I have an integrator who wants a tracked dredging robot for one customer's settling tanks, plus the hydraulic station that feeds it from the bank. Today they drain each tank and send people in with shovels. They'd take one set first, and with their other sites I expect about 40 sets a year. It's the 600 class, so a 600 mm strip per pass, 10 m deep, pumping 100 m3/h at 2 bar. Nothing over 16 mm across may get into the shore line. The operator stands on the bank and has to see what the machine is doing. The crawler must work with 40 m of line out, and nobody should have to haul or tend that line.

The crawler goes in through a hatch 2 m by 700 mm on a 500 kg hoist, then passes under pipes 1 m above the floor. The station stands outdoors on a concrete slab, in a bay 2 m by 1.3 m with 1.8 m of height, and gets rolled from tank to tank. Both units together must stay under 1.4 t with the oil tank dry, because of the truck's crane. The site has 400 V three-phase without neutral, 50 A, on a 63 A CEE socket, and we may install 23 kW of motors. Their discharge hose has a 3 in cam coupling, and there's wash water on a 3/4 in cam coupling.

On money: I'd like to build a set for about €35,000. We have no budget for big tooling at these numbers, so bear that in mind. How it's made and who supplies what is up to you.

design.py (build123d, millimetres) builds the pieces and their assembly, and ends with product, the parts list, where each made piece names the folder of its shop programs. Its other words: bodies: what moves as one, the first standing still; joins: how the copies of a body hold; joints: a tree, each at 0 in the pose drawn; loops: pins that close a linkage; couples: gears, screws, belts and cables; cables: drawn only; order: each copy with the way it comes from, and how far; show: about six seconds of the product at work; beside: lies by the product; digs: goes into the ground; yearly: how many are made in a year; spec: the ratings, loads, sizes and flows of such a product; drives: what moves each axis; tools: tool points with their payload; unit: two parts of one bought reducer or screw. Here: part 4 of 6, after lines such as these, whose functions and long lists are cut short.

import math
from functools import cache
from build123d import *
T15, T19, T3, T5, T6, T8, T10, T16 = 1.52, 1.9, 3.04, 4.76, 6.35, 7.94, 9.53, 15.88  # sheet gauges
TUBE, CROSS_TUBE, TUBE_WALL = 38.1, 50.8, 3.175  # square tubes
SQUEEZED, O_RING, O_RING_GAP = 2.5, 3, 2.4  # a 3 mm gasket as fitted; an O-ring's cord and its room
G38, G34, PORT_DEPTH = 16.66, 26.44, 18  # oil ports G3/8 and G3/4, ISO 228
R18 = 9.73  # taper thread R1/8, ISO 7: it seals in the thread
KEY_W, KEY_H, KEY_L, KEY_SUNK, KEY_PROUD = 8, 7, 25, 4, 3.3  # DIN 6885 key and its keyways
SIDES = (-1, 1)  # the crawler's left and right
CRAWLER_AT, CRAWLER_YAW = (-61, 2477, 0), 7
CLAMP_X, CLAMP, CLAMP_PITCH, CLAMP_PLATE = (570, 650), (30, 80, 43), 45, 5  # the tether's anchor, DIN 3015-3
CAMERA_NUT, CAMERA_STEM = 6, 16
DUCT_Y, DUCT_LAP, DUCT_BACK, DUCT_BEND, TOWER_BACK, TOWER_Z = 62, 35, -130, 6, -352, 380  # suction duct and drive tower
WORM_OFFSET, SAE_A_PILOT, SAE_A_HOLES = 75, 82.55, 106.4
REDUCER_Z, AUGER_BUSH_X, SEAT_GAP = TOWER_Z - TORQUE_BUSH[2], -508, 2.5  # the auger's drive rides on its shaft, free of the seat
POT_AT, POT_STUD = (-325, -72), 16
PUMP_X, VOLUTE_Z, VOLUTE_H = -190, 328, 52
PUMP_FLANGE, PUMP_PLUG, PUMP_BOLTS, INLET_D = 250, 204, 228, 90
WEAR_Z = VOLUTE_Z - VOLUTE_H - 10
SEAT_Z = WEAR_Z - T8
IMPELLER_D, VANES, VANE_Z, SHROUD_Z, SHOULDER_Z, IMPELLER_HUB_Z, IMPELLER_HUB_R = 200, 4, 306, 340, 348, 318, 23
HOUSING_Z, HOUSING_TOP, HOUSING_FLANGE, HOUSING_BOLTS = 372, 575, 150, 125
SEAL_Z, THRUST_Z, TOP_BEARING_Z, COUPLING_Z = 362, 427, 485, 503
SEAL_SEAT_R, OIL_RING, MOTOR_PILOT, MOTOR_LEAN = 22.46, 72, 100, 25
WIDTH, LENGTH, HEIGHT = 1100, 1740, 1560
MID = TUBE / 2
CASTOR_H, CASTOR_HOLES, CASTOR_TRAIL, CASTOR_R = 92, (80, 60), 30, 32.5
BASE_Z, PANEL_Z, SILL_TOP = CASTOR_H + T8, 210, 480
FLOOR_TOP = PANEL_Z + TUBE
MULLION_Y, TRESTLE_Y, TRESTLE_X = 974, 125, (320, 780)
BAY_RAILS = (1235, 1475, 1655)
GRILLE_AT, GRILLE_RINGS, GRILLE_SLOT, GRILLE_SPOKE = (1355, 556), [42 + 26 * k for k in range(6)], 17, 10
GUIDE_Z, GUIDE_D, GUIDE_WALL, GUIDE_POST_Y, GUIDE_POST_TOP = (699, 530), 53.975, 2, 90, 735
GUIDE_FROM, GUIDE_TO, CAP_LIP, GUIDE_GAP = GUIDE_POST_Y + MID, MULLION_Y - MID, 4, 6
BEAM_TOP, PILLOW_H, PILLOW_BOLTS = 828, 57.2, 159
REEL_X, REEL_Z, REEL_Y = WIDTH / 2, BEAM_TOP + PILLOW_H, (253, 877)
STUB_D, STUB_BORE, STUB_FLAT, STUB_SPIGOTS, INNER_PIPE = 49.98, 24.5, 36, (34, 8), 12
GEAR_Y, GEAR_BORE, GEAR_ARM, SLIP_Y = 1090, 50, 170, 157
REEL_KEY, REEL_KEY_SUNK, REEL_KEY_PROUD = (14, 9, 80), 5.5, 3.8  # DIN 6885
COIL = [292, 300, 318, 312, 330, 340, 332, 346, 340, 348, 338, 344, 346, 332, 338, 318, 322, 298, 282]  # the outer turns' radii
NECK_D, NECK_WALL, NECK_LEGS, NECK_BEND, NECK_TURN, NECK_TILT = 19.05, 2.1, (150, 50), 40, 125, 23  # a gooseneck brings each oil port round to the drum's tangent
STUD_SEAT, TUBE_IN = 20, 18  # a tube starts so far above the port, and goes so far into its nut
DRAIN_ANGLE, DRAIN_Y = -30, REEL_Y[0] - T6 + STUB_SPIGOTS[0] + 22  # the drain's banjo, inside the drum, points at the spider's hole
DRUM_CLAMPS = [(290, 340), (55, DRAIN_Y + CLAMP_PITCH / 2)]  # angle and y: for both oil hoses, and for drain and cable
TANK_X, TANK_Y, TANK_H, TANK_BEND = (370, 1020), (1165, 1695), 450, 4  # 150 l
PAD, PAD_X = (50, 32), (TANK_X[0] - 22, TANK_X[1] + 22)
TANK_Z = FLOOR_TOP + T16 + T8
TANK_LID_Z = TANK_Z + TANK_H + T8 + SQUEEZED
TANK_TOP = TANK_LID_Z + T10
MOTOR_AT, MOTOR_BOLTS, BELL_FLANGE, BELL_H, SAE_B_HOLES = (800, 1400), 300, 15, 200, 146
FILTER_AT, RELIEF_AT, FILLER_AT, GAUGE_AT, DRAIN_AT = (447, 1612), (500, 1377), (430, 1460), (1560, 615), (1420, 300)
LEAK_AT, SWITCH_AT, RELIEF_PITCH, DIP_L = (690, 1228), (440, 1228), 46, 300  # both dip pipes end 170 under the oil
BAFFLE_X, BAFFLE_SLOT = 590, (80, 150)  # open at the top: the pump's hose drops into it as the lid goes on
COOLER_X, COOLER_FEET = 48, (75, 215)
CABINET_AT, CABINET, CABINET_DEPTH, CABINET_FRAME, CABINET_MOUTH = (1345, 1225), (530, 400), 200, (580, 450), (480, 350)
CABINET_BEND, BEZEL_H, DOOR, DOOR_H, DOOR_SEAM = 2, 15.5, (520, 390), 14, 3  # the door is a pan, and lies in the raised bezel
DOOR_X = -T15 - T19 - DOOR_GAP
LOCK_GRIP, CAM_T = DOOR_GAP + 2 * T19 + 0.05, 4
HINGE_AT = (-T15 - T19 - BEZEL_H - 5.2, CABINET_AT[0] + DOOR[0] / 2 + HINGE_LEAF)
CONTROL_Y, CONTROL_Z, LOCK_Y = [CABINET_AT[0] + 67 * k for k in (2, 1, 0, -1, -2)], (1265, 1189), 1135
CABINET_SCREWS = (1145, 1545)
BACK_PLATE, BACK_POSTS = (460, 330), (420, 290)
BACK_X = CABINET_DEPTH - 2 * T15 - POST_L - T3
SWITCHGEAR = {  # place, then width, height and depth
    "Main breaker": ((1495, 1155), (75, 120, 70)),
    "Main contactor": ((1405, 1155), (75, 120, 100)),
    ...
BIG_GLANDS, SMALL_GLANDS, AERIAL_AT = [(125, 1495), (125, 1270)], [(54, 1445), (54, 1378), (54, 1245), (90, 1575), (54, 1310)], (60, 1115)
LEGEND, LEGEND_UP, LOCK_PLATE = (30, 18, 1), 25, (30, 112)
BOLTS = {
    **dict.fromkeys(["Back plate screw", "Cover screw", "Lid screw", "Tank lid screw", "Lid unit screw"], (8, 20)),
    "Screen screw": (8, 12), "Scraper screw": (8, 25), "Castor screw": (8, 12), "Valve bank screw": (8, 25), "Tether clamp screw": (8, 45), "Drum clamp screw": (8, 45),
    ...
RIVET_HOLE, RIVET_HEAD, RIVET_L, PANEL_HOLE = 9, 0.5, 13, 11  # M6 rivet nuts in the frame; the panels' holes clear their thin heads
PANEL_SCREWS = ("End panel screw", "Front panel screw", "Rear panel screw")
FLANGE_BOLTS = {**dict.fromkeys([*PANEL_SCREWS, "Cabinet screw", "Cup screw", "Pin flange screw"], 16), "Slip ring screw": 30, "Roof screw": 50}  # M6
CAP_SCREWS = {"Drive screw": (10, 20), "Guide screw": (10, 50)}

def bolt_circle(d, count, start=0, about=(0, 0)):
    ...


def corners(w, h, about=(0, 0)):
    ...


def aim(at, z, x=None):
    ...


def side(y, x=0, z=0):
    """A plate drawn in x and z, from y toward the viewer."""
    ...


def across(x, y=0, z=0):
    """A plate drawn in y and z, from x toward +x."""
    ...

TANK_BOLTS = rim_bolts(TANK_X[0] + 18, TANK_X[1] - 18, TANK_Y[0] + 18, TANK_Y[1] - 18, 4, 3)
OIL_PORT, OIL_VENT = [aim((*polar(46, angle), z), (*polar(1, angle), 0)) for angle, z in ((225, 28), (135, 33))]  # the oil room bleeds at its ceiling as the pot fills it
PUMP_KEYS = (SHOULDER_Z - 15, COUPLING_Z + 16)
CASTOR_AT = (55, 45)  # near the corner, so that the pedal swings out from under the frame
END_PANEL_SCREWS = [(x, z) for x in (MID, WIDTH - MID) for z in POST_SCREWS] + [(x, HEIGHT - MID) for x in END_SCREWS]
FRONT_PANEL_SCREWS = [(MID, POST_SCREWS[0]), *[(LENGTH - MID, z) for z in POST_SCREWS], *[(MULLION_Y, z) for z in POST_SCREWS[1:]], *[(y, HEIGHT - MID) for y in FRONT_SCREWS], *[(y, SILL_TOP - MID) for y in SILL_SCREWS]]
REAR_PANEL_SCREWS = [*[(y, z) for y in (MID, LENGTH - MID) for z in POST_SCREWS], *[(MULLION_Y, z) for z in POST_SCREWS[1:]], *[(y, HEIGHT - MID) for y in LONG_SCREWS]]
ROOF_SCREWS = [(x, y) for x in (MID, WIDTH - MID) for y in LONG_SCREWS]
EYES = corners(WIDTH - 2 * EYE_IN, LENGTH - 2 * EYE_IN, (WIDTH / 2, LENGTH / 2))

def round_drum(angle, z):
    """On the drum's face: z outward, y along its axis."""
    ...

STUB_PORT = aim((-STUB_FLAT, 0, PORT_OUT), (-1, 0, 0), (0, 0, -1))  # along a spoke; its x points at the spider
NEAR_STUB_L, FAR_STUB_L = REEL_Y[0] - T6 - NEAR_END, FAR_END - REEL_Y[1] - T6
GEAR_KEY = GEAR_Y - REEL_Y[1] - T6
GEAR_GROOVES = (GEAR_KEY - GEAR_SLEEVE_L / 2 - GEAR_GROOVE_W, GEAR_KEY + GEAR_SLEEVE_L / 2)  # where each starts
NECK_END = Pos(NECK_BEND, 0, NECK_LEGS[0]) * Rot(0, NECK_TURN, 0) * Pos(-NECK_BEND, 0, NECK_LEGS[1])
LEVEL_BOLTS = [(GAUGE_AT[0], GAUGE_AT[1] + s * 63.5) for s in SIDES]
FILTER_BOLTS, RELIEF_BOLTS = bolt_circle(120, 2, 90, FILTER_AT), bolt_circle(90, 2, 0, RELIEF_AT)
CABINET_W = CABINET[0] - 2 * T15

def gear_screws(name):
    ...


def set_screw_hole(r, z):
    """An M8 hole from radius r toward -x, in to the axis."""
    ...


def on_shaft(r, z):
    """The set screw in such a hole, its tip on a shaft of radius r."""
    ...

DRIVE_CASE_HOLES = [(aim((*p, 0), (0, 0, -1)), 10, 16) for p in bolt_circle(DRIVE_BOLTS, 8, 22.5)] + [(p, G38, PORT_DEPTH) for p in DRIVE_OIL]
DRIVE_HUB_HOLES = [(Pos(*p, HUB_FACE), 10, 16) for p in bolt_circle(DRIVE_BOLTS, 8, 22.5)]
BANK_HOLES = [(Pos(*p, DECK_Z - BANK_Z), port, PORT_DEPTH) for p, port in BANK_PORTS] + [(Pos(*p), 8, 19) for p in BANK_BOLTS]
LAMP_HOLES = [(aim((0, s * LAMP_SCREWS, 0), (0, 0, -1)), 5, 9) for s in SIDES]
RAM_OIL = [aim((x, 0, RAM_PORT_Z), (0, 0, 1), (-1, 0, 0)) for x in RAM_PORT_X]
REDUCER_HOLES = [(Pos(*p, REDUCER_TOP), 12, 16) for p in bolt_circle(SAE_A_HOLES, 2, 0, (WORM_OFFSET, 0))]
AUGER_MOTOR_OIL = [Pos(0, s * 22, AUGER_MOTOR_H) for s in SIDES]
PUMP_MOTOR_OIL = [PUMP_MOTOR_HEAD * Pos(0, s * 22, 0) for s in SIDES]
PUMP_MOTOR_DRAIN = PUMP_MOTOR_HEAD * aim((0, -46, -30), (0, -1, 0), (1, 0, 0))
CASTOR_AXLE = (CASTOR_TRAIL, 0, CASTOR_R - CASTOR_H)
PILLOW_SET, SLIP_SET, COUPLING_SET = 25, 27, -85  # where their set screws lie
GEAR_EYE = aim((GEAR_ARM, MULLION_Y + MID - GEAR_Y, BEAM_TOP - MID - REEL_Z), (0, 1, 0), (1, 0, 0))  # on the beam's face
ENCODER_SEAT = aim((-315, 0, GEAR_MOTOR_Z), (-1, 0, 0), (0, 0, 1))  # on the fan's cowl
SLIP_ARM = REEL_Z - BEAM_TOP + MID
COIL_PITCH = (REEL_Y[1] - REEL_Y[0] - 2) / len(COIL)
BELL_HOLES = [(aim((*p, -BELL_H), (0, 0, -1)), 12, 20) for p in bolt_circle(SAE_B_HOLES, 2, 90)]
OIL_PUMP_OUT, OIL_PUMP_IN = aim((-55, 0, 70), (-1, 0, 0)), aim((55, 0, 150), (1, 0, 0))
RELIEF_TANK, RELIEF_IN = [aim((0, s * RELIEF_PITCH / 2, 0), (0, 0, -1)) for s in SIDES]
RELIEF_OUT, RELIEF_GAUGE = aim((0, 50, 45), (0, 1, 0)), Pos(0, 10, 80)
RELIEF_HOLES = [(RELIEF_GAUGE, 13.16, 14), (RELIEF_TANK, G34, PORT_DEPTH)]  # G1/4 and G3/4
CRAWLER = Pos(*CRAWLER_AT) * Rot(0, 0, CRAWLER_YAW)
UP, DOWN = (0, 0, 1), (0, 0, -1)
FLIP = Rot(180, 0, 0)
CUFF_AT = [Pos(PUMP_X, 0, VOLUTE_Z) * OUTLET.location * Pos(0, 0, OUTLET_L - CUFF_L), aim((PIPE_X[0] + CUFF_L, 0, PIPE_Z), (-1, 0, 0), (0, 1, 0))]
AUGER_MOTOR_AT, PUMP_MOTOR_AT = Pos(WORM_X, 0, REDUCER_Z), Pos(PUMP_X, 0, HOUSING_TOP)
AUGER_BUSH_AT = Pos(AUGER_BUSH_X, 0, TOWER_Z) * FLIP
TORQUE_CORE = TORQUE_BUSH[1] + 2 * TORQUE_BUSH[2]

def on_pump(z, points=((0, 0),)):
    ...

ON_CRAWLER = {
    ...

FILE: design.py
    "Auger torque bolt": [Pos(AUGER_BUSH_X, 0, TOWER_Z + T6)],
    "Auger torque nut": [AUGER_BUSH_AT * Pos(0, 0, TORQUE_CORE)],
    "Reducer o ring": [AUGER_MOTOR_AT * Pos(0, 0, -O_RING_GAP / 2)],
    "Auger motor": [AUGER_MOTOR_AT],
    "Auger motor shaft": [AUGER_MOTOR_AT],
    "Auger motor screw": [AUGER_MOTOR_AT * Pos(*p, 16) for p in bolt_circle(SAE_A_HOLES, 2)],
    "Auger motor elbow": [AUGER_MOTOR_AT * port for port in AUGER_MOTOR_OIL],
    "Volute": on_pump(VOLUTE_Z),
    "Wear plate": on_pump(WEAR_Z),
    "Pump seat screw": [at * FLIP for at in on_pump(SEAT_Z, bolt_circle(PUMP_BOLTS, 4, 45))],
    "Pump cover": on_pump(VOLUTE_Z + VOLUTE_H),
    "Pump cover screw": on_pump(VOLUTE_Z + VOLUTE_H + 12, bolt_circle(PUMP_BOLTS, 6)),
    "Plug o ring": on_pump(WEAR_Z + 17) + on_pump(VOLUTE_Z + VOLUTE_H - 7),
    "Oil room o ring": on_pump(HOUSING_Z + O_RING_GAP / 2),
    "Motor o ring": on_pump(HOUSING_TOP - O_RING_GAP / 2),
    "Slurry hose cuff": CUFF_AT,
    "Slurry hose clip": [at * Pos(0, 0, 6) for at in CUFF_AT],
    "Bearing housing": on_pump(HOUSING_Z),
    "Housing screw": on_pump(HOUSING_Z + 14, bolt_circle(HOUSING_BOLTS, 4)),
    "Pump shaft": on_pump(0),
    "Pump key": [Pos(PUMP_X + 12.5 - KEY_SUNK, 0, z) for z in PUMP_KEYS],
    "Impeller": on_pump(SHOULDER_Z),
    "Impeller shim": on_pump(SHOULDER_Z),
    "Impeller washer": on_pump(IMPELLER_HUB_Z - T6),
    "Impeller screw": [at * FLIP for at in on_pump(IMPELLER_HUB_Z - T6)],
    "Seal seat": on_pump(SEAL_Z) + on_pump(SEAL_Z + 48),
    "Seal rotor": on_pump(SEAL_Z + 8),
    "Thrust bearing inner ring": on_pump(THRUST_Z),
    "Thrust bearing outer ring": on_pump(THRUST_Z),
    "Bearing spacer": on_pump(THRUST_Z + 23.8),
    "Top bearing inner ring": on_pump(TOP_BEARING_Z),
    "Top bearing outer ring": on_pump(TOP_BEARING_Z),
    "Housing circlip": on_pump(TOP_BEARING_Z + 16.35),
    "Pump coupling": on_pump(COUPLING_Z),
    "Pump motor": [PUMP_MOTOR_AT],
    "Pump motor shaft": [PUMP_MOTOR_AT],
    "Pump motor screw": on_pump(HOUSING_TOP + 16, bolt_circle(HOUSING_BOLTS, 4, 45)),
    "Pump motor hose end": [PUMP_MOTOR_AT * port for port in PUMP_MOTOR_OIL],
    "Pump motor elbow": [PUMP_MOTOR_AT * PUMP_MOTOR_DRAIN],
    "Oil nipple": [Pos(PUMP_X, 0, HOUSING_Z) * OIL_PORT],
    "Oil vent plug": [Pos(PUMP_X, 0, HOUSING_Z) * OIL_VENT],
    "Seal oil pot": [Pos(*POT_AT, TOWER_Z + T6)],
    "Oil pot nut": [Pos(*POT_AT, TOWER_Z) * FLIP],
}


def along_x(y, z, start=TUBE):
    """A tube from x = start; its -y wall is the top, its -x wall faces +y."""
    return aim((start, y, z), (1, 0, 0), (0, -1, 0))


def along_y(x, z, start=TUBE):
    """A tube from y = start; its -y wall is the top, its -x wall faces the front."""
    return aim((x, start, z), (0, 1, 0), (1, 0, 0))


HALF_ROUND = Pos(WIDTH, LENGTH) * Rot(0, 0, 180)  # to the opposite side of the station
EDGE_X, EDGE_Y = (MID, WIDTH - MID), (MID, LENGTH - MID)
BASE_MID, FLOOR_MID, TOP_MID = BASE_Z + MID, PANEL_Z + MID, HEIGHT - MID
CASTOR_PLATES = [at * corner for at in (Location(), HALF_ROUND) for corner in (Pos(0, 0, CASTOR_H), Pos(WIDTH, 0, BASE_Z) * Rot(0, 180, 0))]
CASTORS = [Pos(*tuple((at * Pos(*CASTOR_AT)).position)[:2], CASTOR_H) for at in CASTOR_PLATES]
CASTOR_FORKS = [at * Rot(0, 0, 270) for at in CASTORS]
END_PANELS = [side(0), HALF_ROUND * side(0)]
REEL_AT = aim((REEL_X, 0, REEL_Z), (0, 1, 0), (1, 0, 0))
STUB_AT = [REEL_AT * Pos(0, 0, REEL_Y[0] - T6) * FLIP, REEL_AT * Pos(0, 0, REEL_Y[1] + T6)]
NECK_AT = [at * STUB_PORT * Pos(0, 0, STUD_SEAT) * Rot(0, 0, s * (NECK_TILT - 90)) for s, at in zip(SIDES, STUB_AT)]
DRUM_CLAMP_AT = [REEL_AT * round_drum(*at) for at in DRUM_CLAMPS]
SWIVEL_AT = [STUB_AT[0] * Pos(0, 0, NEAR_STUB_L), STUB_AT[1] * Pos(0, 0, FAR_STUB_L) * Rot(0, 0, -90)]
PILLOW_Y = (TRESTLE_Y, MULLION_Y)
PILLOW_RINGS = [REEL_AT * Pos(0, 0, TRESTLE_Y) * FLIP, REEL_AT * Pos(0, 0, MULLION_Y)]
PILLOW_FEET = [(REEL_X + s * PILLOW_BOLTS / 2, y) for y in PILLOW_Y for s in SIDES]
GUIDE_ENDS = [aim((MID, y, z), (0, way, 0), (1, 0, 0)) for z in GUIDE_Z for y, way in ((GUIDE_FROM, 1), (GUIDE_TO, -1))]
TANK_FIXINGS = [(x, y) for y in BAY_RAILS[::2] for x in PAD_X]
COOLER_FIXINGS = [(x, y) for y in BAY_RAILS[:2] for x in COOLER_FEET]
BELL_AT = Pos(*MOTOR_AT, TANK_TOP + BELL_FLANGE)
OIL_PUMP_AT = BELL_AT * Pos(0, 0, -BELL_H) * FLIP
COOLER_AT = Pos(COOLER_X, GRILLE_AT[0], FLOOR_TOP + T16)
CABINET_SHELL_AT = side(CABINET_AT[0] + CABINET_W / 2, -T15, CABINET_AT[1])
CABINET_FLOOR = CABINET_AT[1] - CABINET[1] / 2


def facing_front(x, y, z):
    return aim((x, y, z), (-1, 0, 0), (0, -1, 0))


CONTROLS = [facing_front(DOOR_X - T19, y, z) for z in CONTROL_Z for y in CONTROL_Y]
LAMPS, SELECTORS, BUTTONS = CONTROLS[:3], CONTROLS[3:5], CONTROLS[5:]
LOCK_AT = facing_front(DOOR_X - T19, LOCK_Y, CABINET_AT[1])
HINGES = [Pos(*HINGE_AT, CABINET_AT[1] + s * 130) for s in SIDES]
PLUG_AT = across(WIDTH + 260, 1500, 52)
GEAR_AT = Pos(REEL_X, GEAR_Y, REEL_Z)
REEL_BUSH_AT = GEAR_AT * GEAR_EYE
RELIEF_BLOCK_AT = Pos(*RELIEF_AT, TANK_TOP)
TETHER_WAY = [(207, 400, 1017), (148, 500, 875), (115, 620, 735), (19, 790, 618), (-65, 1000, 508), (-69, 1262, 353), (-108, 1586, 208), (-56, 1792, 247), (99, 1900, 288), (702, 1955, 131), (1250, 2050, 48), (1550, 2400, 64)]
TETHER_TIES, COIL_TIES = (1, 3, 5, 6, 9, 10, 11), [(17, 175), (9, 140), (2, 160), (6, 205)]  # points of that way; turns of the coil, and angles


def tether_sections():
    """At each point of its way: z along the tether, x to its left."""
    points = [Vector(*p) for p in [(365, 335, 1145), *TETHER_WAY, (1330, 2650, 330)]]
    ways = [(b - a).normalized() + (c - b).normalized() for a, b, c in zip(points, points[1:], points[2:])]
    return [aim(at, way, Vector(UP).cross(way)) for at, way in zip(points[1:], ways)]


def on_coil(turn, angle):
    """In the round of a turn: x outward, z along the hose."""
    return REEL_AT * Rot(0, 0, -angle) * aim((COIL[turn] - COIL_PITCH / 2 + 1, 0, REEL_Y[0] + 1 + (turn + 0.5) * COIL_PITCH), (0, 1, 0), (1, 0, 0))


ON_STATION = {
    "Open corner post": [Pos(MID, MID, BASE_Z)],
    "Corner post": [Pos(x, y, BASE_Z) * Rot(0, 0, turn) for x, y, turn in ((EDGE_X[1], MID, 90), (EDGE_X[1], EDGE_Y[1], 180), (MID, EDGE_Y[1], 270))],
    "Long rail": [along_y(x, z) for z in (BASE_MID, FLOOR_MID) for x in EDGE_X],
    "Cross rail": [along_x(y, z) for z in (BASE_MID, FLOOR_MID) for y in EDGE_Y] + [along_x(y, FLOOR_MID) for y in (TRESTLE_Y, MULLION_Y, *BAY_RAILS)],
    "Base stub": [Pos(x, y, BASE_Z + TUBE) for x, y in ((MID, LENGTH / 2), (EDGE_X[1], LENGTH / 2), (WIDTH / 2, MID), (WIDTH / 2, EDGE_Y[1]))],
    "Front top rail": [along_y(MID, TOP_MID)],
    "Rear top rail": [HALF_ROUND * along_y(MID, TOP_MID)],
    "End top rail": [HALF_ROUND * along_x(EDGE_Y[1], TOP_MID), along_x(EDGE_Y[1], TOP_MID)],
    "Front mullion": [Pos(MID, MULLION_Y, FLOOR_TOP)],
    "Rear mullion": [Pos(EDGE_X[1], MULLION_Y, FLOOR_TOP) * Rot(0, 0, 180)],
    "Sill": [along_y(MID, SILL_TOP - MID)],
    "Guide post": [Pos(MID, GUIDE_POST_Y, SILL_TOP)],
    "Guide tie": [Pos(MID, TUBE, GUIDE_POST_TOP)],
    "Reel beam": [along_x(MULLION_Y, BEAM_TOP - MID)],
    "Trestle beam": [along_x(TRESTLE_Y, BEAM_TOP - MID, TRESTLE_X[0] - MID)],
    "Trestle leg": [Pos(x, TRESTLE_Y, FLOOR_TOP) for x in TRESTLE_X],
    "Cabinet rail": [along_y(MID, CABINET_FLOOR - RIVET_HEAD - MID, MULLION_Y + MID), along_y(MID, CABINET_FLOOR + CABINET[1] + RIVET_HEAD + MID, MULLION_Y + MID) * Rot(0, 0, 180)],
    "Guide sleeve": [at * FLIP for at in [*GUIDE_ENDS, REEL_BUSH_AT]],
    "Pillow sleeve": [Pos(*p, BEAM_TOP - TUBE) for p in PILLOW_FEET],
    "Castor plate": CASTOR_PLATES,
    "Eye gusset": [at * corner for at in (Location(), HALF_ROUND) for corner in (Pos(TUBE, TUBE, HEIGHT - T16), Pos(WIDTH - TUBE, TUBE, HEIGHT - T16) * Rot(0, 0, 90))],
    "Mount pad": [Pos(*p, FLOOR_TOP) for p in TANK_FIXINGS + COOLER_FIXINGS],
    "Castor top": CASTORS,
    "Castor fork": CASTOR_FORKS,
    "Castor wheel": [at * side(22, CASTOR_AXLE[0], CASTOR_AXLE[2]) for at in CASTOR_FORKS],
    "Castor screw": [at * Pos(*p, -5) * FLIP for at in CASTORS for p in corners(*CASTOR_HOLES)],
    "End panel": END_PANELS,
    "Front panel": [across(-T15)],
    "Rear panel": [across(WIDTH)],
    "Roof": [Pos(0, 0, HEIGHT)],
    "End panel screw": [at * Pos(*p, T15) for at in END_PANELS for p in END_PANEL_SCREWS],
    "Front panel screw": [facing_front(-T15, *p) for p in FRONT_PANEL_SCREWS],
    "Rear panel screw": [across(WIDTH + T15, *p) for p in REAR_PANEL_SCREWS],
    "Roof screw": [Pos(*p, HEIGHT + T15) for p in ROOF_SCREWS],
    "Roof nut": [Pos(*p, HEIGHT - TUBE) * FLIP for p in ROOF_SCREWS],
    "Eye bolt": [Pos(*p, HEIGHT + T15) for p in EYES],
    "Reel drum": [REEL_AT * Pos(0, 0, REEL_Y[0])],
    "Reel spider": [REEL_AT * Pos(0, 0, y) for y in (REEL_Y[0] - T6, REEL_Y[1])],
    "Reel ring": [REEL_AT * Pos(0, 0, y) for y in (REEL_Y[0] - T6 / 2, REEL_Y[1] + T6 / 2)],
    "Near stub axle": STUB_AT[:1],
    "Far stub axle": STUB_AT[1:],
    "Reel stud coupling": [at * STUB_PORT for at in STUB_AT],
    "Gooseneck": NECK_AT,
    "Reel hose end": [at * NECK_END for at in NECK_AT],
    "Drum clamp plate": DRUM_CLAMP_AT,
    "Drum hose clamp": [DRUM_CLAMP_AT[0] * Pos(0, 0, CLAMP_PLATE)],
    "Drum lead clamp": [DRUM_CLAMP_AT[1] * Pos(0, 0, CLAMP_PLATE)],
    "Drum clamp screw": [at * Pos(0, 0, CLAMP_PLATE + CLAMP[2]) for at in DRUM_CLAMP_AT],
    "Reel drain elbow": [STUB_AT[0] * Pos(0, 0, -STUB_SPIGOTS[0]) * FLIP * Rot(0, 0, -DRAIN_ANGLE)],
    "Tether coil": [REEL_AT * Pos(0, 0, REEL_Y[0])],
    "Coil tie": [on_coil(*at) for at in COIL_TIES],
    "Pillow block": [Pos(REEL_X, y, BEAM_TOP) for y in PILLOW_Y],
    "Pillow block ring": PILLOW_RINGS,
    "Reel set screw": [at * on_shaft(STUB_D / 2, PILLOW_SET) for at in PILLOW_RINGS] + [REEL_AT * on_shaft(STUB_D / 2, SLIP_Y + SLIP_SET)],
    "Pillow washer": [Pos(*p, BEAM_TOP + 21) for p in PILLOW_FEET],
    "Pillow bolt": [Pos(*p, BEAM_TOP + 24) for p in PILLOW_FEET],
    "Pillow nut": [Pos(*p, BEAM_TOP - TUBE) * FLIP for p in PILLOW_FEET],
    "Reel key": [STUB_AT[1] * Pos(GEAR_BORE / 2 - REEL_KEY_SUNK, 0, GEAR_KEY)],
    "Reel circlip": [STUB_AT[1] * Pos(0, 0, z + 0.05) for z in GEAR_GROOVES],
    "Reel gear motor": [GEAR_AT],
    "Reel encoder": [GEAR_AT * ENCODER_SEAT],
    "Reel gear sleeve": [REEL_AT * Pos(0, 0, GEAR_Y)],
    "Reel torque bush": [REEL_BUSH_AT],
    "Reel torque bolt": [REEL_BUSH_AT * Pos(0, 0, TORQUE_CORE)],
    "Reel torque nut": [REEL_BUSH_AT * Pos(0, 0, -TUBE) * FLIP],
    "Twin swivel stem": SWIVEL_AT[:1],
    "Twin swivel body": SWIVEL_AT[:1],
    "Swivel stem": SWIVEL_AT[1:],
    "Swivel body": SWIVEL_AT[1:],
    "Slip ring rotor": [REEL_AT * Pos(0, 0, SLIP_Y)],
    "Slip ring stator": [REEL_AT * Pos(0, 0, SLIP_Y)],
    "Slip ring screw": [REEL_AT * Pos(0, SLIP_ARM, SLIP_Y + 5)],
    "Guide roller": [at * Pos(0, 0, GUIDE_GAP + CAP_LIP) for at in GUIDE_ENDS[::2]],
    "Guide cap": [at * Pos(0, 0, GUIDE_GAP + CAP_LIP) * FLIP for at in GUIDE_ENDS],
    "Guide bearing inner ring": [at * Pos(0, 0, GUIDE_GAP + 1) for at in GUIDE_ENDS],
    "Guide bearing outer ring": [at * Pos(0, 0, GUIDE_GAP + 1) for at in GUIDE_ENDS],
    "Guide stub": GUIDE_ENDS,
    "Guide screw": [at * Pos(0, 0, -TUBE) * FLIP for at in GUIDE_ENDS],
    "Tank shell": [across(TANK_X[0] + T3)],
    "Tank front": [across(TANK_X[0])],
    "Tank back": [across(TANK_X[1] - T3)],
    "Tank baffle": [across(BAFFLE_X)],
    "Tank foot": [Pos(sum(TANK_X) / 2, y, TANK_Z - T8) for y in BAY_RAILS[::2]],
    "Tank rim": [Pos(0, 0, TANK_Z + TANK_H)],
    "Drain boss": [facing_front(TANK_X[0], *DRAIN_AT)],
    "Drain plug": [facing_front(TANK_X[0] - 16, *DRAIN_AT)],
    "Level gauge": [facing_front(TANK_X[0], *GAUGE_AT)],
    "Level gauge o ring": [facing_front(TANK_X[0] - O_RING_GAP / 2, *p) for p in LEVEL_BOLTS],
    "Level gauge seal": [facing_front(TANK_X[0] - 16, *p) for p in LEVEL_BOLTS],
    "Level gauge screw": [facing_front(TANK_X[0] - 17.5, *p) for p in LEVEL_BOLTS],
    "Level gauge nut": [across(TANK_X[0] + T3, *p) for p in LEVEL_BOLTS],
    "Tank gasket": [Pos(0, 0, TANK_LID_Z - T3)],
    "Tank lid": [Pos(0, 0, TANK_LID_Z)],
    "Tank lid screw": [Pos(*p, TANK_TOP) for p in TANK_BOLTS],
    "Foot screw": [Pos(*p, TANK_Z) for p in TANK_FIXINGS + COOLER_FIXINGS],
    "Bell housing": [BELL_AT],
    "Main motor": [BELL_AT],
    "Main motor shaft": [BELL_AT],
    "Main motor screw": [BELL_AT * Pos(*p, 15) for p in bolt_circle(MOTOR_BOLTS, 4, 45)],
    "Main motor nut": [Pos(*p, TANK_LID_Z) * FLIP for p in bolt_circle(MOTOR_BOLTS, 4, 45, MOTOR_AT)],
    "Jaw coupling": [BELL_AT],
    "Coupling set screw": [BELL_AT * on_shaft(24, COUPLING_SET)],
    "Oil pump": [OIL_PUMP_AT],
    "Oil pump shaft": [OIL_PUMP_AT],
    "Oil pump screw": [OIL_PUMP_AT * Pos(*p, 14) for p in bolt_circle(SAE_B_HOLES, 2, 90)],
    "Suction strainer": [OIL_PUMP_AT * OIL_PUMP_IN],
    "Return filter": [Pos(*FILTER_AT, TANK_TOP)],
    "Relief block": [RELIEF_BLOCK_AT],
    "Relief pipe": [RELIEF_BLOCK_AT * RELIEF_TANK],
    "Drain inlet": [Pos(*LEAK_AT, TANK_TOP)],
    "Tank switch": [Pos(*SWITCH_AT, TANK_TOP)],
    "Pressure gauge": [RELIEF_BLOCK_AT * RELIEF_GAUGE],
    "Lid unit screw": [Pos(*p, TANK_TOP + 11) for p in FILTER_BOLTS + RELIEF_BOLTS],
    "Filler breather": [Pos(*FILLER_AT, TANK_TOP)],
    "Oil cooler": [COOLER_AT],
    "Cabinet shell": [CABINET_SHELL_AT],
    "Cabinet side": [CABINET_SHELL_AT * Pos(0, 0, z) for z in (-T15, CABINET_W)],
    "Cabinet frame": [facing_front(-T15, *CABINET_AT)],
    "Cabinet lip": [facing_front(-T15, *CABINET_AT) * Rot(0, 0, turn) for turn in (0, 180)],
    "Cabinet bezel": [across(-T15 - T19 - BEZEL_H, *CABINET_AT)],
    "Cabinet post": [across(BACK_X + T3, *p) for p in corners(*BACK_POSTS, CABINET_AT)],
    "Cabinet screw": [aim((MID, y, CABINET_AT[1] + s * (CABINET[1] / 2 - T15)), (0, 0, -s)) for s in SIDES for y in CABINET_SCREWS],
    "Back plate": [across(BACK_X)],
    "Back plate screw": [facing_front(BACK_X, *p) for p in corners(*BACK_POSTS, CABINET_AT)],
    **{name: [facing_front(BACK_X, *at)] for name, (at, _) in SWITCHGEAR.items()},
    "Switchgear screw": [facing_front(BACK_X - 4, *p) for name in SWITCHGEAR for p in gear_screws(name)],
    "Big gland": [Pos(*p, CABINET_FLOOR) * FLIP for p in BIG_GLANDS],
    "Big gland nut": [Pos(*p, CABINET_FLOOR + T15) for p in BIG_GLANDS],
    "Small gland": [Pos(*p, CABINET_FLOOR) * FLIP for p in SMALL_GLANDS],
    "Small gland nut": [Pos(*p, CABINET_FLOOR + T15) for p in [*SMALL_GLANDS, AERIAL_AT]],
    "Aerial": [Pos(*AERIAL_AT, CABINET_FLOOR) * FLIP],
    "Door seal": [across(DOOR_X, *CABINET_AT)],
    "Cabinet door": [across(DOOR_X - T19, *CABINET_AT)],
    "Hinge pin half": HINGES,
    "Hinge socket half": HINGES,
    "Hinge pin": HINGES,
    "Door lock": [LOCK_AT],
    "Door lock nut": [LOCK_AT * Pos(0, 0, -T19) * FLIP],
    "Door lock plug": [LOCK_AT],
    "Door lock cam": [LOCK_AT],
    "Lock screw": [LOCK_AT * Pos(0, 0, -LOCK_GRIP - CAM_T) * FLIP],
    "Signal lamp barrel": LAMPS,
    "Red lamp lens": LAMPS[:1],
    "Green lamp lens": LAMPS[1:],
    "Signal lamp block": LAMPS,
    "Selector barrel": SELECTORS,
    "Selector handle": SELECTORS,
    "Selector block": SELECTORS,
    "Push button barrel": BUTTONS,
    "Green button": [BUTTONS[k] for k in (0, 2, 3)],
    "Red stop button": [BUTTONS[k] for k in (1, 4)],
    "Push button block": BUTTONS,
    "Legend plate": [at * Pos(0, LEGEND_UP) for at in CONTROLS],
    "Earth stud": [across(DOOR_X, 1560, 1150), aim((140, CABINET_AT[0] + CABINET_W / 2, 1135), (0, -1, 0)), Pos(MID, 1590, CABINET_FLOOR - RIVET_HEAD - TUBE) * FLIP],  # door, box and frame
    "Mains plug": [PLUG_AT],
    "Radio remote": [Pos(WIDTH + 260, 1150) * Rot(0, 0, 90)],  # it lies behind the station
}
ON_STATION["Rivet nut"] = [
    *[at * Pos(0, 0, -T15) for name in PANEL_SCREWS for at in ON_STATION[name]],
    *[at * Pos(0, 0, -T15 - RIVET_HEAD) for at in ON_STATION["Cabinet screw"]],
    REEL_AT * Pos(0, SLIP_ARM, TRESTLE_Y + MID),
]
PLACES = {**ON_STATION, **{name: [CRAWLER * at for at in places] for name, places in ON_CRAWLER.items()}}


def placed(name, piece):
    return [at * piece for at in PLACES[name]]


def c(name, *numbers):
    """The copies of a piece: all, or those with these numbers."""
    return [f"{name}-{k}" for k in numbers or range(1, len(PLACES[name]) + 1)]


def all_of(*names):
    return [copy for name in names for copy in (c(name) if isinstance(name, str) else name)]


def xyz(vector):
    return [round(v, 5) for v in vector]


def place_of(copy):
    name, number = copy.rsplit("-", 1)
    return PLACES[name][int(number) - 1]


def crawler(x, y, z):
    return xyz((CRAWLER * Pos(x, y, z)).position)


def heading(x, y, z):
    return xyz(Vector(x, y, z).rotate(Axis.Z, CRAWLER_YAW))


BACK, AHEAD, RIGHT, LEFT = heading(1, 0, 0), heading(-1, 0, 0), heading(0, 1, 0), heading(0, -1, 0)
FRONT, REAR, NEAR, FAR = (-1, 0, 0), (1, 0, 0), (0, -1, 0), (0, 1, 0)  # the station's sides

# ================================================================ materials and finishes
MILD, STRONG, SHEET, STAINLESS = "mild steel S235", "structural steel S355", "steel DC01", "stainless steel 304"
YELLOW, OCHRE, GREY, DARK, BLUE, NAVY, PALE = "#f0a800 paint", "#d8a63a paint", "#5c6166 paint", "#33363a paint", "#2468b4 paint", "#16346e paint", "#d4d6d2 paint"
MADE = [
    (MILD, GREY, "Open corner post, Corner post, Long rail, Cross rail, Base stub, Front top rail, Rear top rail, End top rail, Front mullion, Rear mullion, Sill, Guide post, Guide tie"),
    (MILD, GREY, "Reel beam, Trestle beam, Trestle leg, Cabinet rail, Guide sleeve, Pillow sleeve, Castor plate, Eye gusset, Mount pad, Reel drum, Reel spider, Reel ring, Bearing housing"),
    (STRONG, GREY, "Near stub axle, Far stub axle"),
    (SHEET, YELLOW, "End panel, Front panel, Rear panel, Roof"),
    (STAINLESS, "steel", "Guide roller, Guide cap, Guide stub"),
    (MILD, "zinc steel", "Gooseneck"),
    (MILD, NAVY, "Tank shell, Tank front, Tank back, Tank baffle, Tank foot, Tank rim, Drain boss, Tank lid"),
    (SHEET, PALE, "Cabinet shell, Cabinet side, Cabinet frame, Cabinet lip, Cabinet bezel, Cabinet door"),
    (MILD, PALE, "Cabinet post, Back plate"),
    ("rubber NBR", "black rubber", "Tank gasket, Lid gasket, Bank gasket, Drive skirt"),
    (MILD, OCHRE, "Hull side, Box wall, Box end, Box floor, Box rim, Cross tube, Drive bridge, Pipe saddle, Outlet pipe, Fender, Fender side, Board post, Box lid, Lifting lug, Camera mast, Counterweight plate"),
    (MILD, OCHRE, "Track frame plate, Track frame top, Screw plate, Cover post, Track cover, Hood shell, Hood cheek, Duct side, Duct floor, Tower back, Drive seat, Pump seat, Screen tab, Screen bar, Screen stile, Bearing cup, Bearing cover"),
    (STRONG, OCHRE, "Lift arm, Arm boss, Ram lug"),
    (MILD, DARK, "Idler hub, Idler disc, Fork leg, Fork back, Screen, Auger core, Auger hub, Right hand flight, Left hand flight"),
    (MILD, "#2f8a5a paint", "Jet post"),
    ("wear steel 450 HB", DARK, "Sprocket, Scraper"),
    ("wear steel 450 HB", GREY, "Wear plate, Pump cover"),
    ("alloy steel 42CrMo4", GREY, "Volute, Impeller"),
    ("steel C45", DARK, "Track roller"),
    ("steel C45", "steel", "Pump coupling, Bearing spacer"),
    (STAINLESS, "stainless steel", "Roller sleeve, Idler sleeve, Pivot pin, Ram spacer, Jet pipe, Jet cap, Jet nozzle, Auger shaft, Pump shaft, Impeller washer"),
    (STAINLESS, DARK, "Pin flange"),
    ("stainless steel 420", "stainless steel", "Ram pin"),
    ("FR4", "green plastic", "Valve driver board"),
]
SHARED = {"Cover post": "tapped_post", "Cabinet post": "tapped_post"}
PITCH = {5: 0.8, 8: 1.25, R18: 0.907, 10: 1.5, 12: 1.75, 13.16: 1.337, G38: 1.337, G34: 1.814, 41.9: 2.309}


def female(holes):
    return [{"male": False, "d": d, "pitch": PITCH[d], "from": xyz(at.position), "to": xyz((at * Pos(0, 0, -depth)).position)} for at, d, depth in holes]


def ports(places, d=G38):
    return female([(at, d, PORT_DEPTH) for at in places])


def thread(d, pitch, start, end, male=True):
    return [{"male": male, "d": d, "pitch": pitch, "from": [0, 0, start], "to": [0, 0, end]}]


def unit(name, finish, grams, threads=(), material="steel", **words):
    return {"bought": name, "finish": finish, "material": material, "grams": grams, **({"threads": threads} if threads else {}), **words}


ZINC, BLACK, BRIGHT = "zinc steel", "black plastic", "stainless steel"
SMALL_STRAIGHT = unit("hydraulic hose end, straight, swivel nut on a G3/8 adaptor with bonded seal, 28 MPa", ZINC, 85, thread(G38, 1.337, 0, 2 - PORT_DEPTH))
SMALL_ELBOW = unit("hydraulic hose end, banjo on a G3/8 hollow bolt with two bonded seals, 28 MPa", ZINC, 160, thread(G38, 1.337, 0, 2 - PORT_DEPTH))
LARGE_STRAIGHT = unit("hydraulic hose end, straight, swivel nut on a G3/4 adaptor with bonded seal, DN16, 25 MPa", ZINC, 260, thread(G34, 1.814, 0, 2 - PORT_DEPTH))
LARGE_ELBOW = unit("hydraulic hose end, banjo on a G3/4 hollow bolt with two bonded seals, DN19, 21 MPa", ZINC, 480, thread(G34, 1.814, 0, 2 - PORT_DEPTH))
TRAVEL_DRIVE = "hydraulic travel drive: piston motor with case drain, planetary gearbox 30:1, spring brake, face seal, 700 N m"
RAM = "hydraulic cylinder 50/30 x 62, double acting, 16 MPa, with load-holding valve"
REDUCER = "sealed worm gearbox 7.5:1, centres 75, hollow shaft 40, torque arm, SAE A input, 450 N m"
ORBITAL = "orbital hydraulic motor 50 cm3, SAE A, 16 MPa, high-pressure shaft seal"
BENT_AXIS = "bent-axis hydraulic motor 23 cm3, ISO 3019-2, 35 MPa, shaft seal for 0.6 MPa"
CASTOR = "low machine castor 65, polyurethane tread, swivel plate, wheel and swivel brake, 400 kg"
PILLOW = "pillow block bearing UCP210"
GEAR_MOTOR = "helical-hypoid gear motor 400 V 0.75 kW 900 rpm 100:1, back-drivable, hollow shaft 50, torque arm, spring brake 440 N m, multi-turn absolute encoder, vector inverter with torque control and RS-485 on the motor"
SWIVEL = "hydraulic rotary union G3/4, 25 MPa"
TWIN_SWIVEL = "hydraulic rotary union G3/4, two passages with inner pipe 12, 5 MPa"
SLIP_RING = "through-bore slip ring 50, 8 ways, 15 A"
MAIN_MOTOR = "three-phase motor IEC 180L V1, 400 V 22 kW 1470 rpm, with thermistors"
OIL_PUMP = "hydraulic gear pump 50 cm3, SAE B, 20 MPa"
SEAL = "double mechanical shaft seal 30, silicon carbide, NBR"
LAMP_UNIT = "underwater LED flood lamp 24 V 18 W, IP68"
SIGNAL, SELECTOR, BUTTON = "22 mm indicator head with lens", "22 mm selector head", "22 mm button head"
BARREL_THREAD, BLOCK_THREAD = thread(22, 1, 0, -18), thread(22, 1, -T19, -T19 - 8, False)
LOCK = "quarter-turn cam lock 19 with keyed handle on a long plate"
A4 = {"material": "stainless steel 316", "finish": BRIGHT}
WET_BOLTS = ("Tether clamp screw", "Cover screw", "Cup screw", "Lid screw", "Valve bank screw", "Pin flange screw", "Screen screw", "Scraper screw", "Pump seat screw", "Pump motor screw", "Housing screw", "Pump cover screw", "Impeller screw", "Tension screw", "Auger torque bolt", "Counterweight screw")
BOUGHT = {
    **{name: {"bought": f"ISO4017 M{d}x{length}", **(A4 if name in WET_BOLTS else {})} for name, (d, length) in BOLTS.items()},
    **{name: {"bought": f"ISO4762 M{d}x{length}"} for name, (d, length) in CAP_SCREWS.items()},
    **{name: unit(f"serrated hex flange bolt M6 x {length}, DIN 6921, {'A4' if name in WET_BOLTS else '8.8'}", ZINC, 5 + length // 5, thread(6, 1, 0, -length)) | (A4 if name in WET_BOLTS else {}) for name, length in FLANGE_BOLTS.items()},
    "Rivet nut": unit("blind rivet nut M6, thin head, grip 3 to 5.5", ZINC, 4, thread(6, 1, -RIVET_L / 2, -RIVET_L, False)),
    "Lid seal washer": unit("bonded seal M8, 8.7 x 14 x 1, A4 with NBR lip", BRIGHT, 1, material="stainless steel 316"),

    **{name: unit("weld plate for a twin hose clamp DIN 3015-3, size 4, M8", finish, 100, thread(8, 1.25, CLAMP_PLATE + 8, 0, False), MILD) for name, finish in (("Tether clamp plate", OCHRE), ("Drum clamp plate", GREY))},
    **dict.fromkeys(["Tether clamp", "Drum hose clamp"], unit("twin hose clamp DIN 3015-3, size 4, for 2 x 28, with cover plate", BLACK, 110, material="PA6")),
    **dict.fromkeys(["Lead clamp", "Drum lead clamp"], unit("twin hose clamp DIN 3015-3, size 4, with rubber inserts for 19 and 14, and cover plate", BLACK, 120, material="PA6")),
    "Slurry hose cuff": unit("soft cuff of a 3 in suction hose", "#3b4046 rubber", 90, material="rubber NR"),
    "Slurry hose clip": unit("bolt hose clip 86 to 91, stainless", BRIGHT, 170, material=STAINLESS),
    "Scraper nut": {"bought": "ISO7040 M8", **A4},
    "Oil pot nut": {"bought": "ISO4032 M10", **A4},
    "Auger torque nut": {"bought": "ISO7040 M10", **A4},
    "Counterweight nut": {"bought": "ISO7040 M10", **A4},
    "Reel torque nut": {"bought": "ISO7040 M10"},
    **dict.fromkeys(["Auger torque bush", "Reel torque bush"], unit("torque arm bush 26 x 32, rubber bonded to a steel core 16 x 10.2 x 38, 3.5 kN", "black rubber", 50, material="rubber NR")),
    "Roof nut": unit("serrated hex flange nut M6, DIN 6923", ZINC, 3, thread(6, 1, 0, 6, False)),
    "Main motor nut": {"bought": "ISO4032 M16"},
    "Earth stud": unit("weld stud M6 x 15 with ring terminal and nut, for earth", "steel", 8, material=MILD),
    "Door seal": unit("self-adhesive closed-cell EPDM foam strip 12 x 8, soft", "black rubber", 20, material="foam"),
    "Board screw": {"bought": "ISO7045 M3x8"},
    "Switchgear screw": {"bought": "ISO7045 M4x8", **A4},
    "Axle nut": {"bought": "ISO7040 M12"},
    "Axle shim": unit("pack of shim washers 13 x 24, stainless, leaves of 0.2 to 1, 2 thick", BRIGHT, 5, material=STAINLESS),
    "Tension nut": {"bought": "ISO4032 M16", **A4},  # of its screw's metal, and put on with anti-seize paste
    "Pillow nut": {"bought": "ISO4032 M16"},
    "Level gauge nut": {"bought": "ISO4032 M10"},
    "Level gauge screw": unit("hollow banjo bolt M10 x 30 for an oil level gauge", ZINC, 24, thread(10, 1.5, -14, -30)),
    "Level gauge seal": unit("bonded seal M10, 10.7 x 16 x 1.5, nitrile", ZINC, 1),
    "Level gauge o ring": {"bought": "ORING 13x3"},
    **dict.fromkeys(["Reel set screw", "Coupling set screw"], {"bought": "ISO4026 M8x8"}),
    "Lock screw": {"bought": "ISO7045 M4x8", **A4},
    "Pillow washer": {"bought": "ISO7089 M16"},
    **{f"{name} bearing {ring} ring": {"bought": f"BEARING {size}"} for name, size in (("Wheel", 6004), ("Guide", 6004)) for ring in ("inner", "outer")},
    **{f"Auger bearing {ring} ring": unit("spherical roller bearing 22205, 25 x 52 x 18, packed with waterproof grease", "steel", grams) for ring, grams in (("inner", 70), ("outer", 110))},
    **{f"Thrust bearing {ring} ring": unit("double-row angular contact ball bearing 3206-2RS, 30 x 62 x 23.8", "steel", grams) for ring, grams in (("inner", 110), ("outer", 180))},
    **{f"Top bearing {ring} ring": unit("ball bearing 6206-2RS, 30 x 62 x 16", "steel", grams) for ring, grams in (("inner", 75), ("outer", 125))},
    "Wheel seal": unit("cassette shaft seal 20 x 42 x 10 for mud and water, with its own sleeve, 0.2 MPa from outside", "black rubber", 30, material="rubber NBR"),
    "Auger seal": unit("cassette shaft seal 30 x 52 x 10 for mud and water, with its own sleeve, 0.2 MPa from outside", "black rubber", 40, material="rubber NBR"),
    "Plug o ring": {"bought": "ORING 199x3"},
    "Oil room o ring": {"bought": f"ORING {OIL_RING}x3"},
    "Motor o ring": {"bought": f"ORING {MOTOR_PILOT}x3"},
    "Reducer o ring": {"bought": "ORING 82x3"},
    "Cover o ring": {"bought": "ORING 47x3"},
    "Impeller shim": unit("shim ring DIN 988 25 x 35 x 0.5, stainless", BRIGHT, 2, material=STAINLESS),
    "Seal seat": unit(SEAL, DARK, 25),
    "Seal rotor": unit(SEAL, BRIGHT, 130),
    "Auger key": unit("parallel key DIN 6885 A 12 x 8 x 50, A4", BRIGHT, 36, material="stainless steel 316"),
    "Pump key": unit("parallel key DIN 6885 A 8 x 7 x 25, A4", BRIGHT, 10, material="stainless steel 316"),
    "Reel key": unit("parallel key DIN 6885 A 14 x 9 x 80", "steel", 76),
    "Auger shim": unit("shim ring DIN 988 42 x 52 x 2", "steel", 12),
    **dict.fromkeys(["Ram pin circlip", "Auger bearing circlip"], unit("external circlip DIN 471 25 x 1.2", BRIGHT, 2, material="stainless spring steel 301", flexible=True)),
    "Auger circlip": unit("external circlip DIN 471 40 x 1.75", BRIGHT, 6, material="stainless spring steel 301", flexible=True),
    "Reel circlip": unit("external circlip DIN 471 50 x 2", BRIGHT, 10, material="stainless spring steel 301", flexible=True),
    "Housing circlip": unit("internal circlip DIN 472 62 x 2", "blackened steel", 11, material="spring steel", flexible=True),
    "Pivot bush": unit("flanged bronze bush 25 x 32 r6 x 20, graphite-plugged", "bronze", 60, material="bronze"),
    "Eye bolt": unit("eye bolt DIN 580 M16, 700 kg", ZINC, 280, thread(16, 2, 0, -27)),
    "Rubber track": unit("rubber track belt 180 x 72 x 32 with steel cores", "black rubber", 19000, material="rubber NR"),
    "Travel drive case": unit(TRAVEL_DRIVE, DARK, 11000, female(DRIVE_CASE_HOLES)),
    "Travel drive hub": unit(TRAVEL_DRIVE, DARK, 6000, female(DRIVE_HUB_HOLES)),
    "Valve bank": unit("proportional hydraulic valve bank, open centre, five sections, 24 V 20 W coils, with section relief, flow limit and check valves, and a drain gallery", "aluminium", 17000, female(BANK_HOLES), "aluminium"),
    "Ram barrel": unit(RAM, BLUE, 3400, ports(RAM_OIL)),
    "Ram rod": unit(RAM, "chrome", 2200),
    "Auger reducer case": unit(REDUCER, DARK, 8500, female(REDUCER_HOLES), "cast iron"),
    "Auger reducer wheel": unit(REDUCER, "bronze", 2400, material="bronze"),
    "Auger reducer worm": unit(REDUCER, "steel", 1800),
    "Auger motor": unit(ORBITAL, BLUE, 6400, ports(AUGER_MOTOR_OIL), "cast iron"),
    "Auger motor shaft": unit(ORBITAL, "steel", 550),
    "Pump motor": unit(BENT_AXIS, "#8b9096 paint", 8600, ports(PUMP_MOTOR_OIL, G34) + ports([PUMP_MOTOR_DRAIN]), "cast iron"),
    "Pump motor shaft": unit(BENT_AXIS, "steel", 500),
    "Seal oil pot": unit("spring-loaded barrier oil reservoir 0.35 l, 0.4 MPa over the water's pressure, with fill valve, M10 stud", BRIGHT, 900, thread(10, 1.5, 0, -POT_STUD), STAINLESS),
    "Oil nipple": unit("hose nipple 8, R1/8", "brass", 12, thread(R18, PITCH[R18], 0, -8), "brass"),
    "Oil vent plug": unit("taper screw plug DIN 906 R1/8", BRIGHT, 3, thread(R18, PITCH[R18], 0, -8), STAINLESS),
    "Small lid hose end": SMALL_STRAIGHT,
    **dict.fromkeys(["Small lid elbow", "Drive elbow", "Ram elbow", "Auger motor elbow", "Pump motor elbow", "Reel drain elbow"], SMALL_ELBOW),
    **dict.fromkeys(["Large lid hose end", "Pump motor hose end"], LARGE_STRAIGHT),
    "Reel stud coupling": unit("stud coupling G3/4 for 3/4 in tube, with cutting ring, nut and bonded seal, 25 MPa", ZINC, 230, thread(G34, 1.814, 0, 2 - PORT_DEPTH)),
    "Reel hose end": unit("hydraulic hose end for 3/4 in tube, with cutting ring and nut, DN19, 21 MPa", ZINC, 280),
    "Large lid elbow": LARGE_ELBOW,
    "Slurry coupling": unit("cam coupling 3 in, male, steel, weld-on", OCHRE, 1600, material=MILD),
    "Jet hose tail": unit("weld-on hose tail 3/4 in with ferrule", BRIGHT, 130, material=STAINLESS),
    "Water coupling": unit("cam coupling 3/4 in, male, bulkhead with hose tail", BRIGHT, 220, thread(24, 1.5, 0, -20), STAINLESS),
    "Water coupling nut": unit("bulkhead nut M24 x 1.5", BRIGHT, 25, thread(24, 1.5, 0, 7, False), STAINLESS),
    "Lamp": unit(LAMP_UNIT, DARK, 230, female(LAMP_HOLES), "aluminium"),
    "Lamp glass": unit(LAMP_UNIT, "#e4e9e6 plastic", 35, material="glass"),
    "Lamp screw": {"bought": "ISO4762 M5x10"},
    "Camera": unit("underwater camera 5 MP, 24 V 3 W, IP68, M20 stem with moulded lead", BRIGHT, 280, thread(20, 1.5, 0, -CAMERA_STEM), STAINLESS),
    "Camera nut": unit("lock nut M20 x 1.5, stainless", BRIGHT, 12, thread(20, 1.5, 0, CAMERA_NUT, False), STAINLESS),
    **dict.fromkeys(["Lamp gland", "Mast gland"], unit("brass cable gland M16 x 1.5 with O-ring, IP68", "nickel", 28, thread(16, 1.5, 0, -7), "brass")),
    "Tether gland": unit("brass cable gland M25 x 1.5 with O-ring, IP68", "nickel", 70, thread(25, 1.5, 0, -7), "brass"),
    "Big gland": unit("cable gland M40 x 1.5, for 22 to 32", BLACK, 55, thread(40, 1.5, 0, -7), "PA6"),
    "Small gland": unit("cable gland M16 x 1.5", BLACK, 7, thread(16, 1.5, 0, -7), "PA6"),
    "Big gland nut": unit("gland lock nut M40 x 1.5", BLACK, 4, thread(40, 1.5, 0, 4, False), "PA6"),
    "Small gland nut": unit("gland lock nut M16 x 1.5", BLACK, 1, thread(16, 1.5, 0, 4, False), "PA6"),
    "Castor top": unit(CASTOR, ZINC, 450),
    "Castor fork": unit(CASTOR, ZINC, 450),
    "Castor wheel": unit(CASTOR, "#3a3634 plastic", 170, material="PA6"),
    "Pillow block": unit(PILLOW, BLUE, 2300, material="cast iron"),
    "Pillow block ring": unit(PILLOW, "steel", 450, female([(at, d, 6.25) for at, d, _ in set_screw_hole(31.25, PILLOW_SET)])),
    "Reel gear motor": unit(GEAR_MOTOR, "#8b9096 paint", 28000, material="aluminium"),
    "Reel encoder": unit(GEAR_MOTOR, BLACK, 300, material="aluminium"),
    "Reel gear sleeve": unit(GEAR_MOTOR, "steel", 2900),
    "Swivel stem": unit(SWIVEL, ZINC, 230, thread(G34, 1.814, 0, 2 - PORT_DEPTH)),
    "Swivel body": unit(SWIVEL, ZINC, 900),
    "Twin swivel stem": unit(TWIN_SWIVEL, ZINC, 290, thread(G34, 1.814, 0, 2 - PORT_DEPTH)),
    "Twin swivel body": unit(TWIN_SWIVEL, ZINC, 1150),
    "Slip ring rotor": unit(SLIP_RING, BLACK, 150, female([(at, d, 11) for at, d, _ in set_screw_hole(36, SLIP_SET)]), "aluminium"),
    "Slip ring stator": unit(SLIP_RING, BLACK, 450, material="aluminium"),
    "Tether coil": unit("tether, 50 m coil: two hydraulic hoses DN19 EN 857 2SC, 21 MPa, a drain hose DN12 EN 854 2TE and a cable", "#17181a plastic", 122000, material="rubber NBR"),
    "Coil tie": unit("cable tie 4.8 x 300, nylon", "white plastic", 1, material="PA6"),
    "Main motor": unit(MAIN_MOTOR, DARK, 160000, material="cast iron"),
    "Main motor shaft": unit(MAIN_MOTOR, "steel", 9000),
    "Bell housing": unit("bell housing IEC 350 to SAE B", "aluminium", 5500, female(BELL_HOLES), "aluminium"),
    "Jaw coupling": unit("jaw coupling size 42, bores 48 and 22, with set screw", "steel", 4500, female([(at, d, 23) for at, d, _ in set_screw_hole(47, COUPLING_SET)])),
    "Oil pump": unit(OIL_PUMP, DARK, 16000, female([(OIL_PUMP_IN, 41.9, 20)]), "cast iron"),
    "Oil pump shaft": unit(OIL_PUMP, "steel", 550),
    "Suction strainer": unit("suction strainer G1 1/4, 100 l/min", ZINC, 500, thread(41.9, 2.309, 0, -18)),
    "Return filter": unit("tank-top return filter, 100 l/min, 10 micron", DARK, 2200, material="aluminium"),
    "Relief block": unit("tank-top relief valve block, 16 MPa, 100 l/min, with tank port and flange gasket", ZINC, 4200, female(RELIEF_HOLES)),
    "Relief pipe": unit("tank return pipe G3/4 x 300", "steel", 650, thread(G34, 1.814, 0, 2 - PORT_DEPTH)),
    "Drain inlet": unit("tank-top hose fitting G3/4 for DN12, with bonded seal and dip pipe 300", ZINC, 380, thread(G34, 1.814, 0, -12)),
    "Tank switch": unit("oil level and temperature switch G3/4, 24 V, opens at low level or 70 C", BLACK, 220, thread(G34, 1.814, 0, -12), "brass"),
    "Pressure gauge": unit("pressure gauge 63, 25 MPa, G1/4", BRIGHT, 210, thread(13.16, 1.337, 0, -12)),
    "Filler breather": unit("filler breather G3/4", BLACK, 90, thread(G34, 1.814, 0, -12), "PA6"),
    "Level gauge": unit("oil level gauge 127", "clear", 110, material="PC"),
    "Drain plug": unit("screw plug G3/8 with bonded seal", ZINC, 38, thread(G38, 1.337, 0, -12)),
    "Oil cooler": unit("air oil cooler, 100 l/min, with guarded three-phase fan 400 V 150 W", DARK, 19000, material="aluminium"),
    "Main breaker": unit("circuit breaker 400 V 63 A, 3 poles, with earth-leakage trip", PALE, 900, material="PC V0"),
    "Branch breaker": unit("circuit breaker 400 V 6 A, 3 poles", PALE, 380, material="PC V0"),
    "Earth bar": unit("earth terminal bar, 8 ways, 63 A", "brass", 90, material="brass"),
    "Main contactor": unit("contactor 400 V 50 A, coil 24 V", DARK, 1100, material="PC V0"),
    "Soft starter": unit("soft starter 400 V 22 kW with overload trip", DARK, 1400, material="PC V0"),
    "Power supply": unit("power supply 400 V to 24 V 240 W, fused", "aluminium", 1000, material="aluminium"),
    "Reel contactor": unit("contactor 400 V 9 A, 3 poles, coil 24 V", DARK, 350, material="PC V0"),
    "Safety relay": unit("two-channel safety relay 24 V with manual reset, three contacts of 6 A", "#e8b400 plastic", 190, material="PC V0"),
    "Radio controller": unit("radio transceiver and controller 24 V 8 W with video link, RS-485, relay outputs and a two-channel stop output", "#e8b400 plastic", 500, material="PC V0"),
    "Aerial": unit("through-hole whip aerial 2.4 GHz, M16, with coaxial lead", BLACK, 45, thread(16, 1.5, 0, -7), "PC"),
    "Radio remote": unit("radio remote control with battery, two joysticks, stop button and 7 in video monitor", DARK, 2600, material="PC"),
    "Fan relay": unit("contactor 400 V 9 A, 3 poles, with overload relay, coil 24 V", DARK, 300, material="PC V0"),
    "Signal lamp barrel": unit(SIGNAL, BLACK, 8, BARREL_THREAD, "PC V0"),
    "Red lamp lens": unit(SIGNAL, "#c0281e plastic", 4, material="PC"),
    "Green lamp lens": unit(SIGNAL, "#14784a plastic", 4, material="PC"),
    "Signal lamp block": unit("LED block 24 V 0.5 W with ring nut M22", BLACK, 25, BLOCK_THREAD, "PC V0"),
    "Selector barrel": unit(SELECTOR, BLACK, 8, BARREL_THREAD, "PC V0"),
    "Selector handle": unit(SELECTOR, BLACK, 7, material="PC"),
    "Selector block": unit("contact block, two NO, 24 V 3 A, with ring nut M22", BLACK, 35, BLOCK_THREAD, "PC V0"),
    "Push button barrel": unit(BUTTON, BLACK, 8, BARREL_THREAD, "PC V0"),
    "Green button": unit(BUTTON, "#14784a plastic", 4, material="PC"),
    "Red stop button": unit(BUTTON, "#c0281e plastic", 4, material="PC"),
    "Push button block": unit("contact block, one NO and two positively opening NC, 24 V 3 A, with ring nut M22", BLACK, 40, BLOCK_THREAD, "PC V0"),
    "Legend plate": unit("self-adhesive legend plate 30 x 18", BLACK, 1, material="PC"),
    "Door lock": unit(LOCK, "chrome", 110, thread(19, 1, 0, -16), "zinc"),
    "Door lock plug": unit(LOCK, "chrome", 45, thread(4, 0.7, -LOCK_GRIP - CAM_T, 8 - LOCK_GRIP - CAM_T, False), "zinc"),
    "Door lock cam": unit("flat cam 39 with ramps for a quarter-turn lock", ZINC, 18),
    "Door lock nut": unit("lock nut M19 x 1, chromed brass", "chrome", 4, thread(19, 1, 0, 4, False), "brass"),
    "Hinge pin half": unit("weld-on hinge 10 x 50 with a drive-in pin, frame half", PALE, 10, material=MILD),
    "Hinge pin": unit("knurled drive-in pin 6 x 38 with head, for a weld-on hinge", ZINC, 10),
    "Hinge socket half": unit("weld-on hinge 10 x 50 with a drive-in pin, door half", PALE, 18, material=MILD),
    "Mains plug": unit("CEE plug 400 V 63 A, 3P+PE", "#c0281e plastic", 650, material="PA6"),
}

# ================================================================ what moves as one
SIDE_NAMES = ("left", "right")
WHEEL_NAMES = [f"{name} roller {k}" for name in SIDE_NAMES for k in (1, 2, 3)] + [f"{name} idler" for name in SIDE_NAMES]
GUIDE_NAMES = ("upper guide", "lower guide")
CONTROL_PIECES = ("Signal lamp barrel", "Red lamp lens", "Green lamp lens", "Signal lamp block", "Selector barrel", "Selector handle", "Selector block", "Push button barrel", "Green button", "Red stop button", "Push button block", "Legend plate")


def share(name, k, of=2):
    """The k-th of so many equal shares of a piece's copies, from 1."""
    count = len(PLACES[name]) // of
    return c(name)[(k - 1) * count:k * count]


def wheel_body(k):
    return c("Track roller", k) if k <= 6 else c("Idler hub", k - 6) + c("Idler disc", k - 6)


MOVING = {
    "boom": all_of(
        "Hood shell", "Hood cheek", "Duct side", "Duct floor", "Tower back", "Drive seat", "Drive skirt", "Pump seat", "Lift arm", "Arm boss", "Pivot bush", "Ram lug", share("Ram pin", 2), share("Ram spacer", 2), share("Ram pin circlip", 2),
        "Scraper", "Scraper screw", "Scraper nut", "Auger shim", "Screen", "Screen bar", "Screen stile", "Screen tab", "Screen screw", "Jet post", "Jet pipe", "Jet cap", "Jet nozzle", "Jet hose tail", "Bearing cup", "Bearing cover", "Cover o ring", "Cup screw", "Auger bearing outer ring", "Auger seal", "Auger reducer case", "Auger motor",
        "Auger motor screw", "Auger motor elbow", "Volute", "Wear plate", "Pump seat screw", "Pump cover", "Pump cover screw", "Plug o ring", "Bearing housing", "Housing screw", "Seal seat", "Thrust bearing outer ring",
        "Top bearing outer ring", "Housing circlip", "Pump motor", "Pump motor screw", "Pump motor hose end", "Pump motor elbow", "Oil nipple", "Seal oil pot", "Oil pot nut", "Oil room o ring", "Motor o ring", c("Slurry hose clip", 1),
        c("Slurry hose cuff", 1), "Bearing spacer", "Oil vent plug", "Reducer o ring", "Auger torque bush", "Auger torque bolt", "Auger torque nut"),
    "auger": all_of("Auger shaft", "Auger key", "Auger core", "Auger hub", "Auger circlip", "Right hand flight", "Left hand flight", "Auger bearing inner ring", "Auger bearing circlip", "Auger reducer wheel"),
    "auger worm": all_of("Auger reducer worm", "Auger motor shaft"),
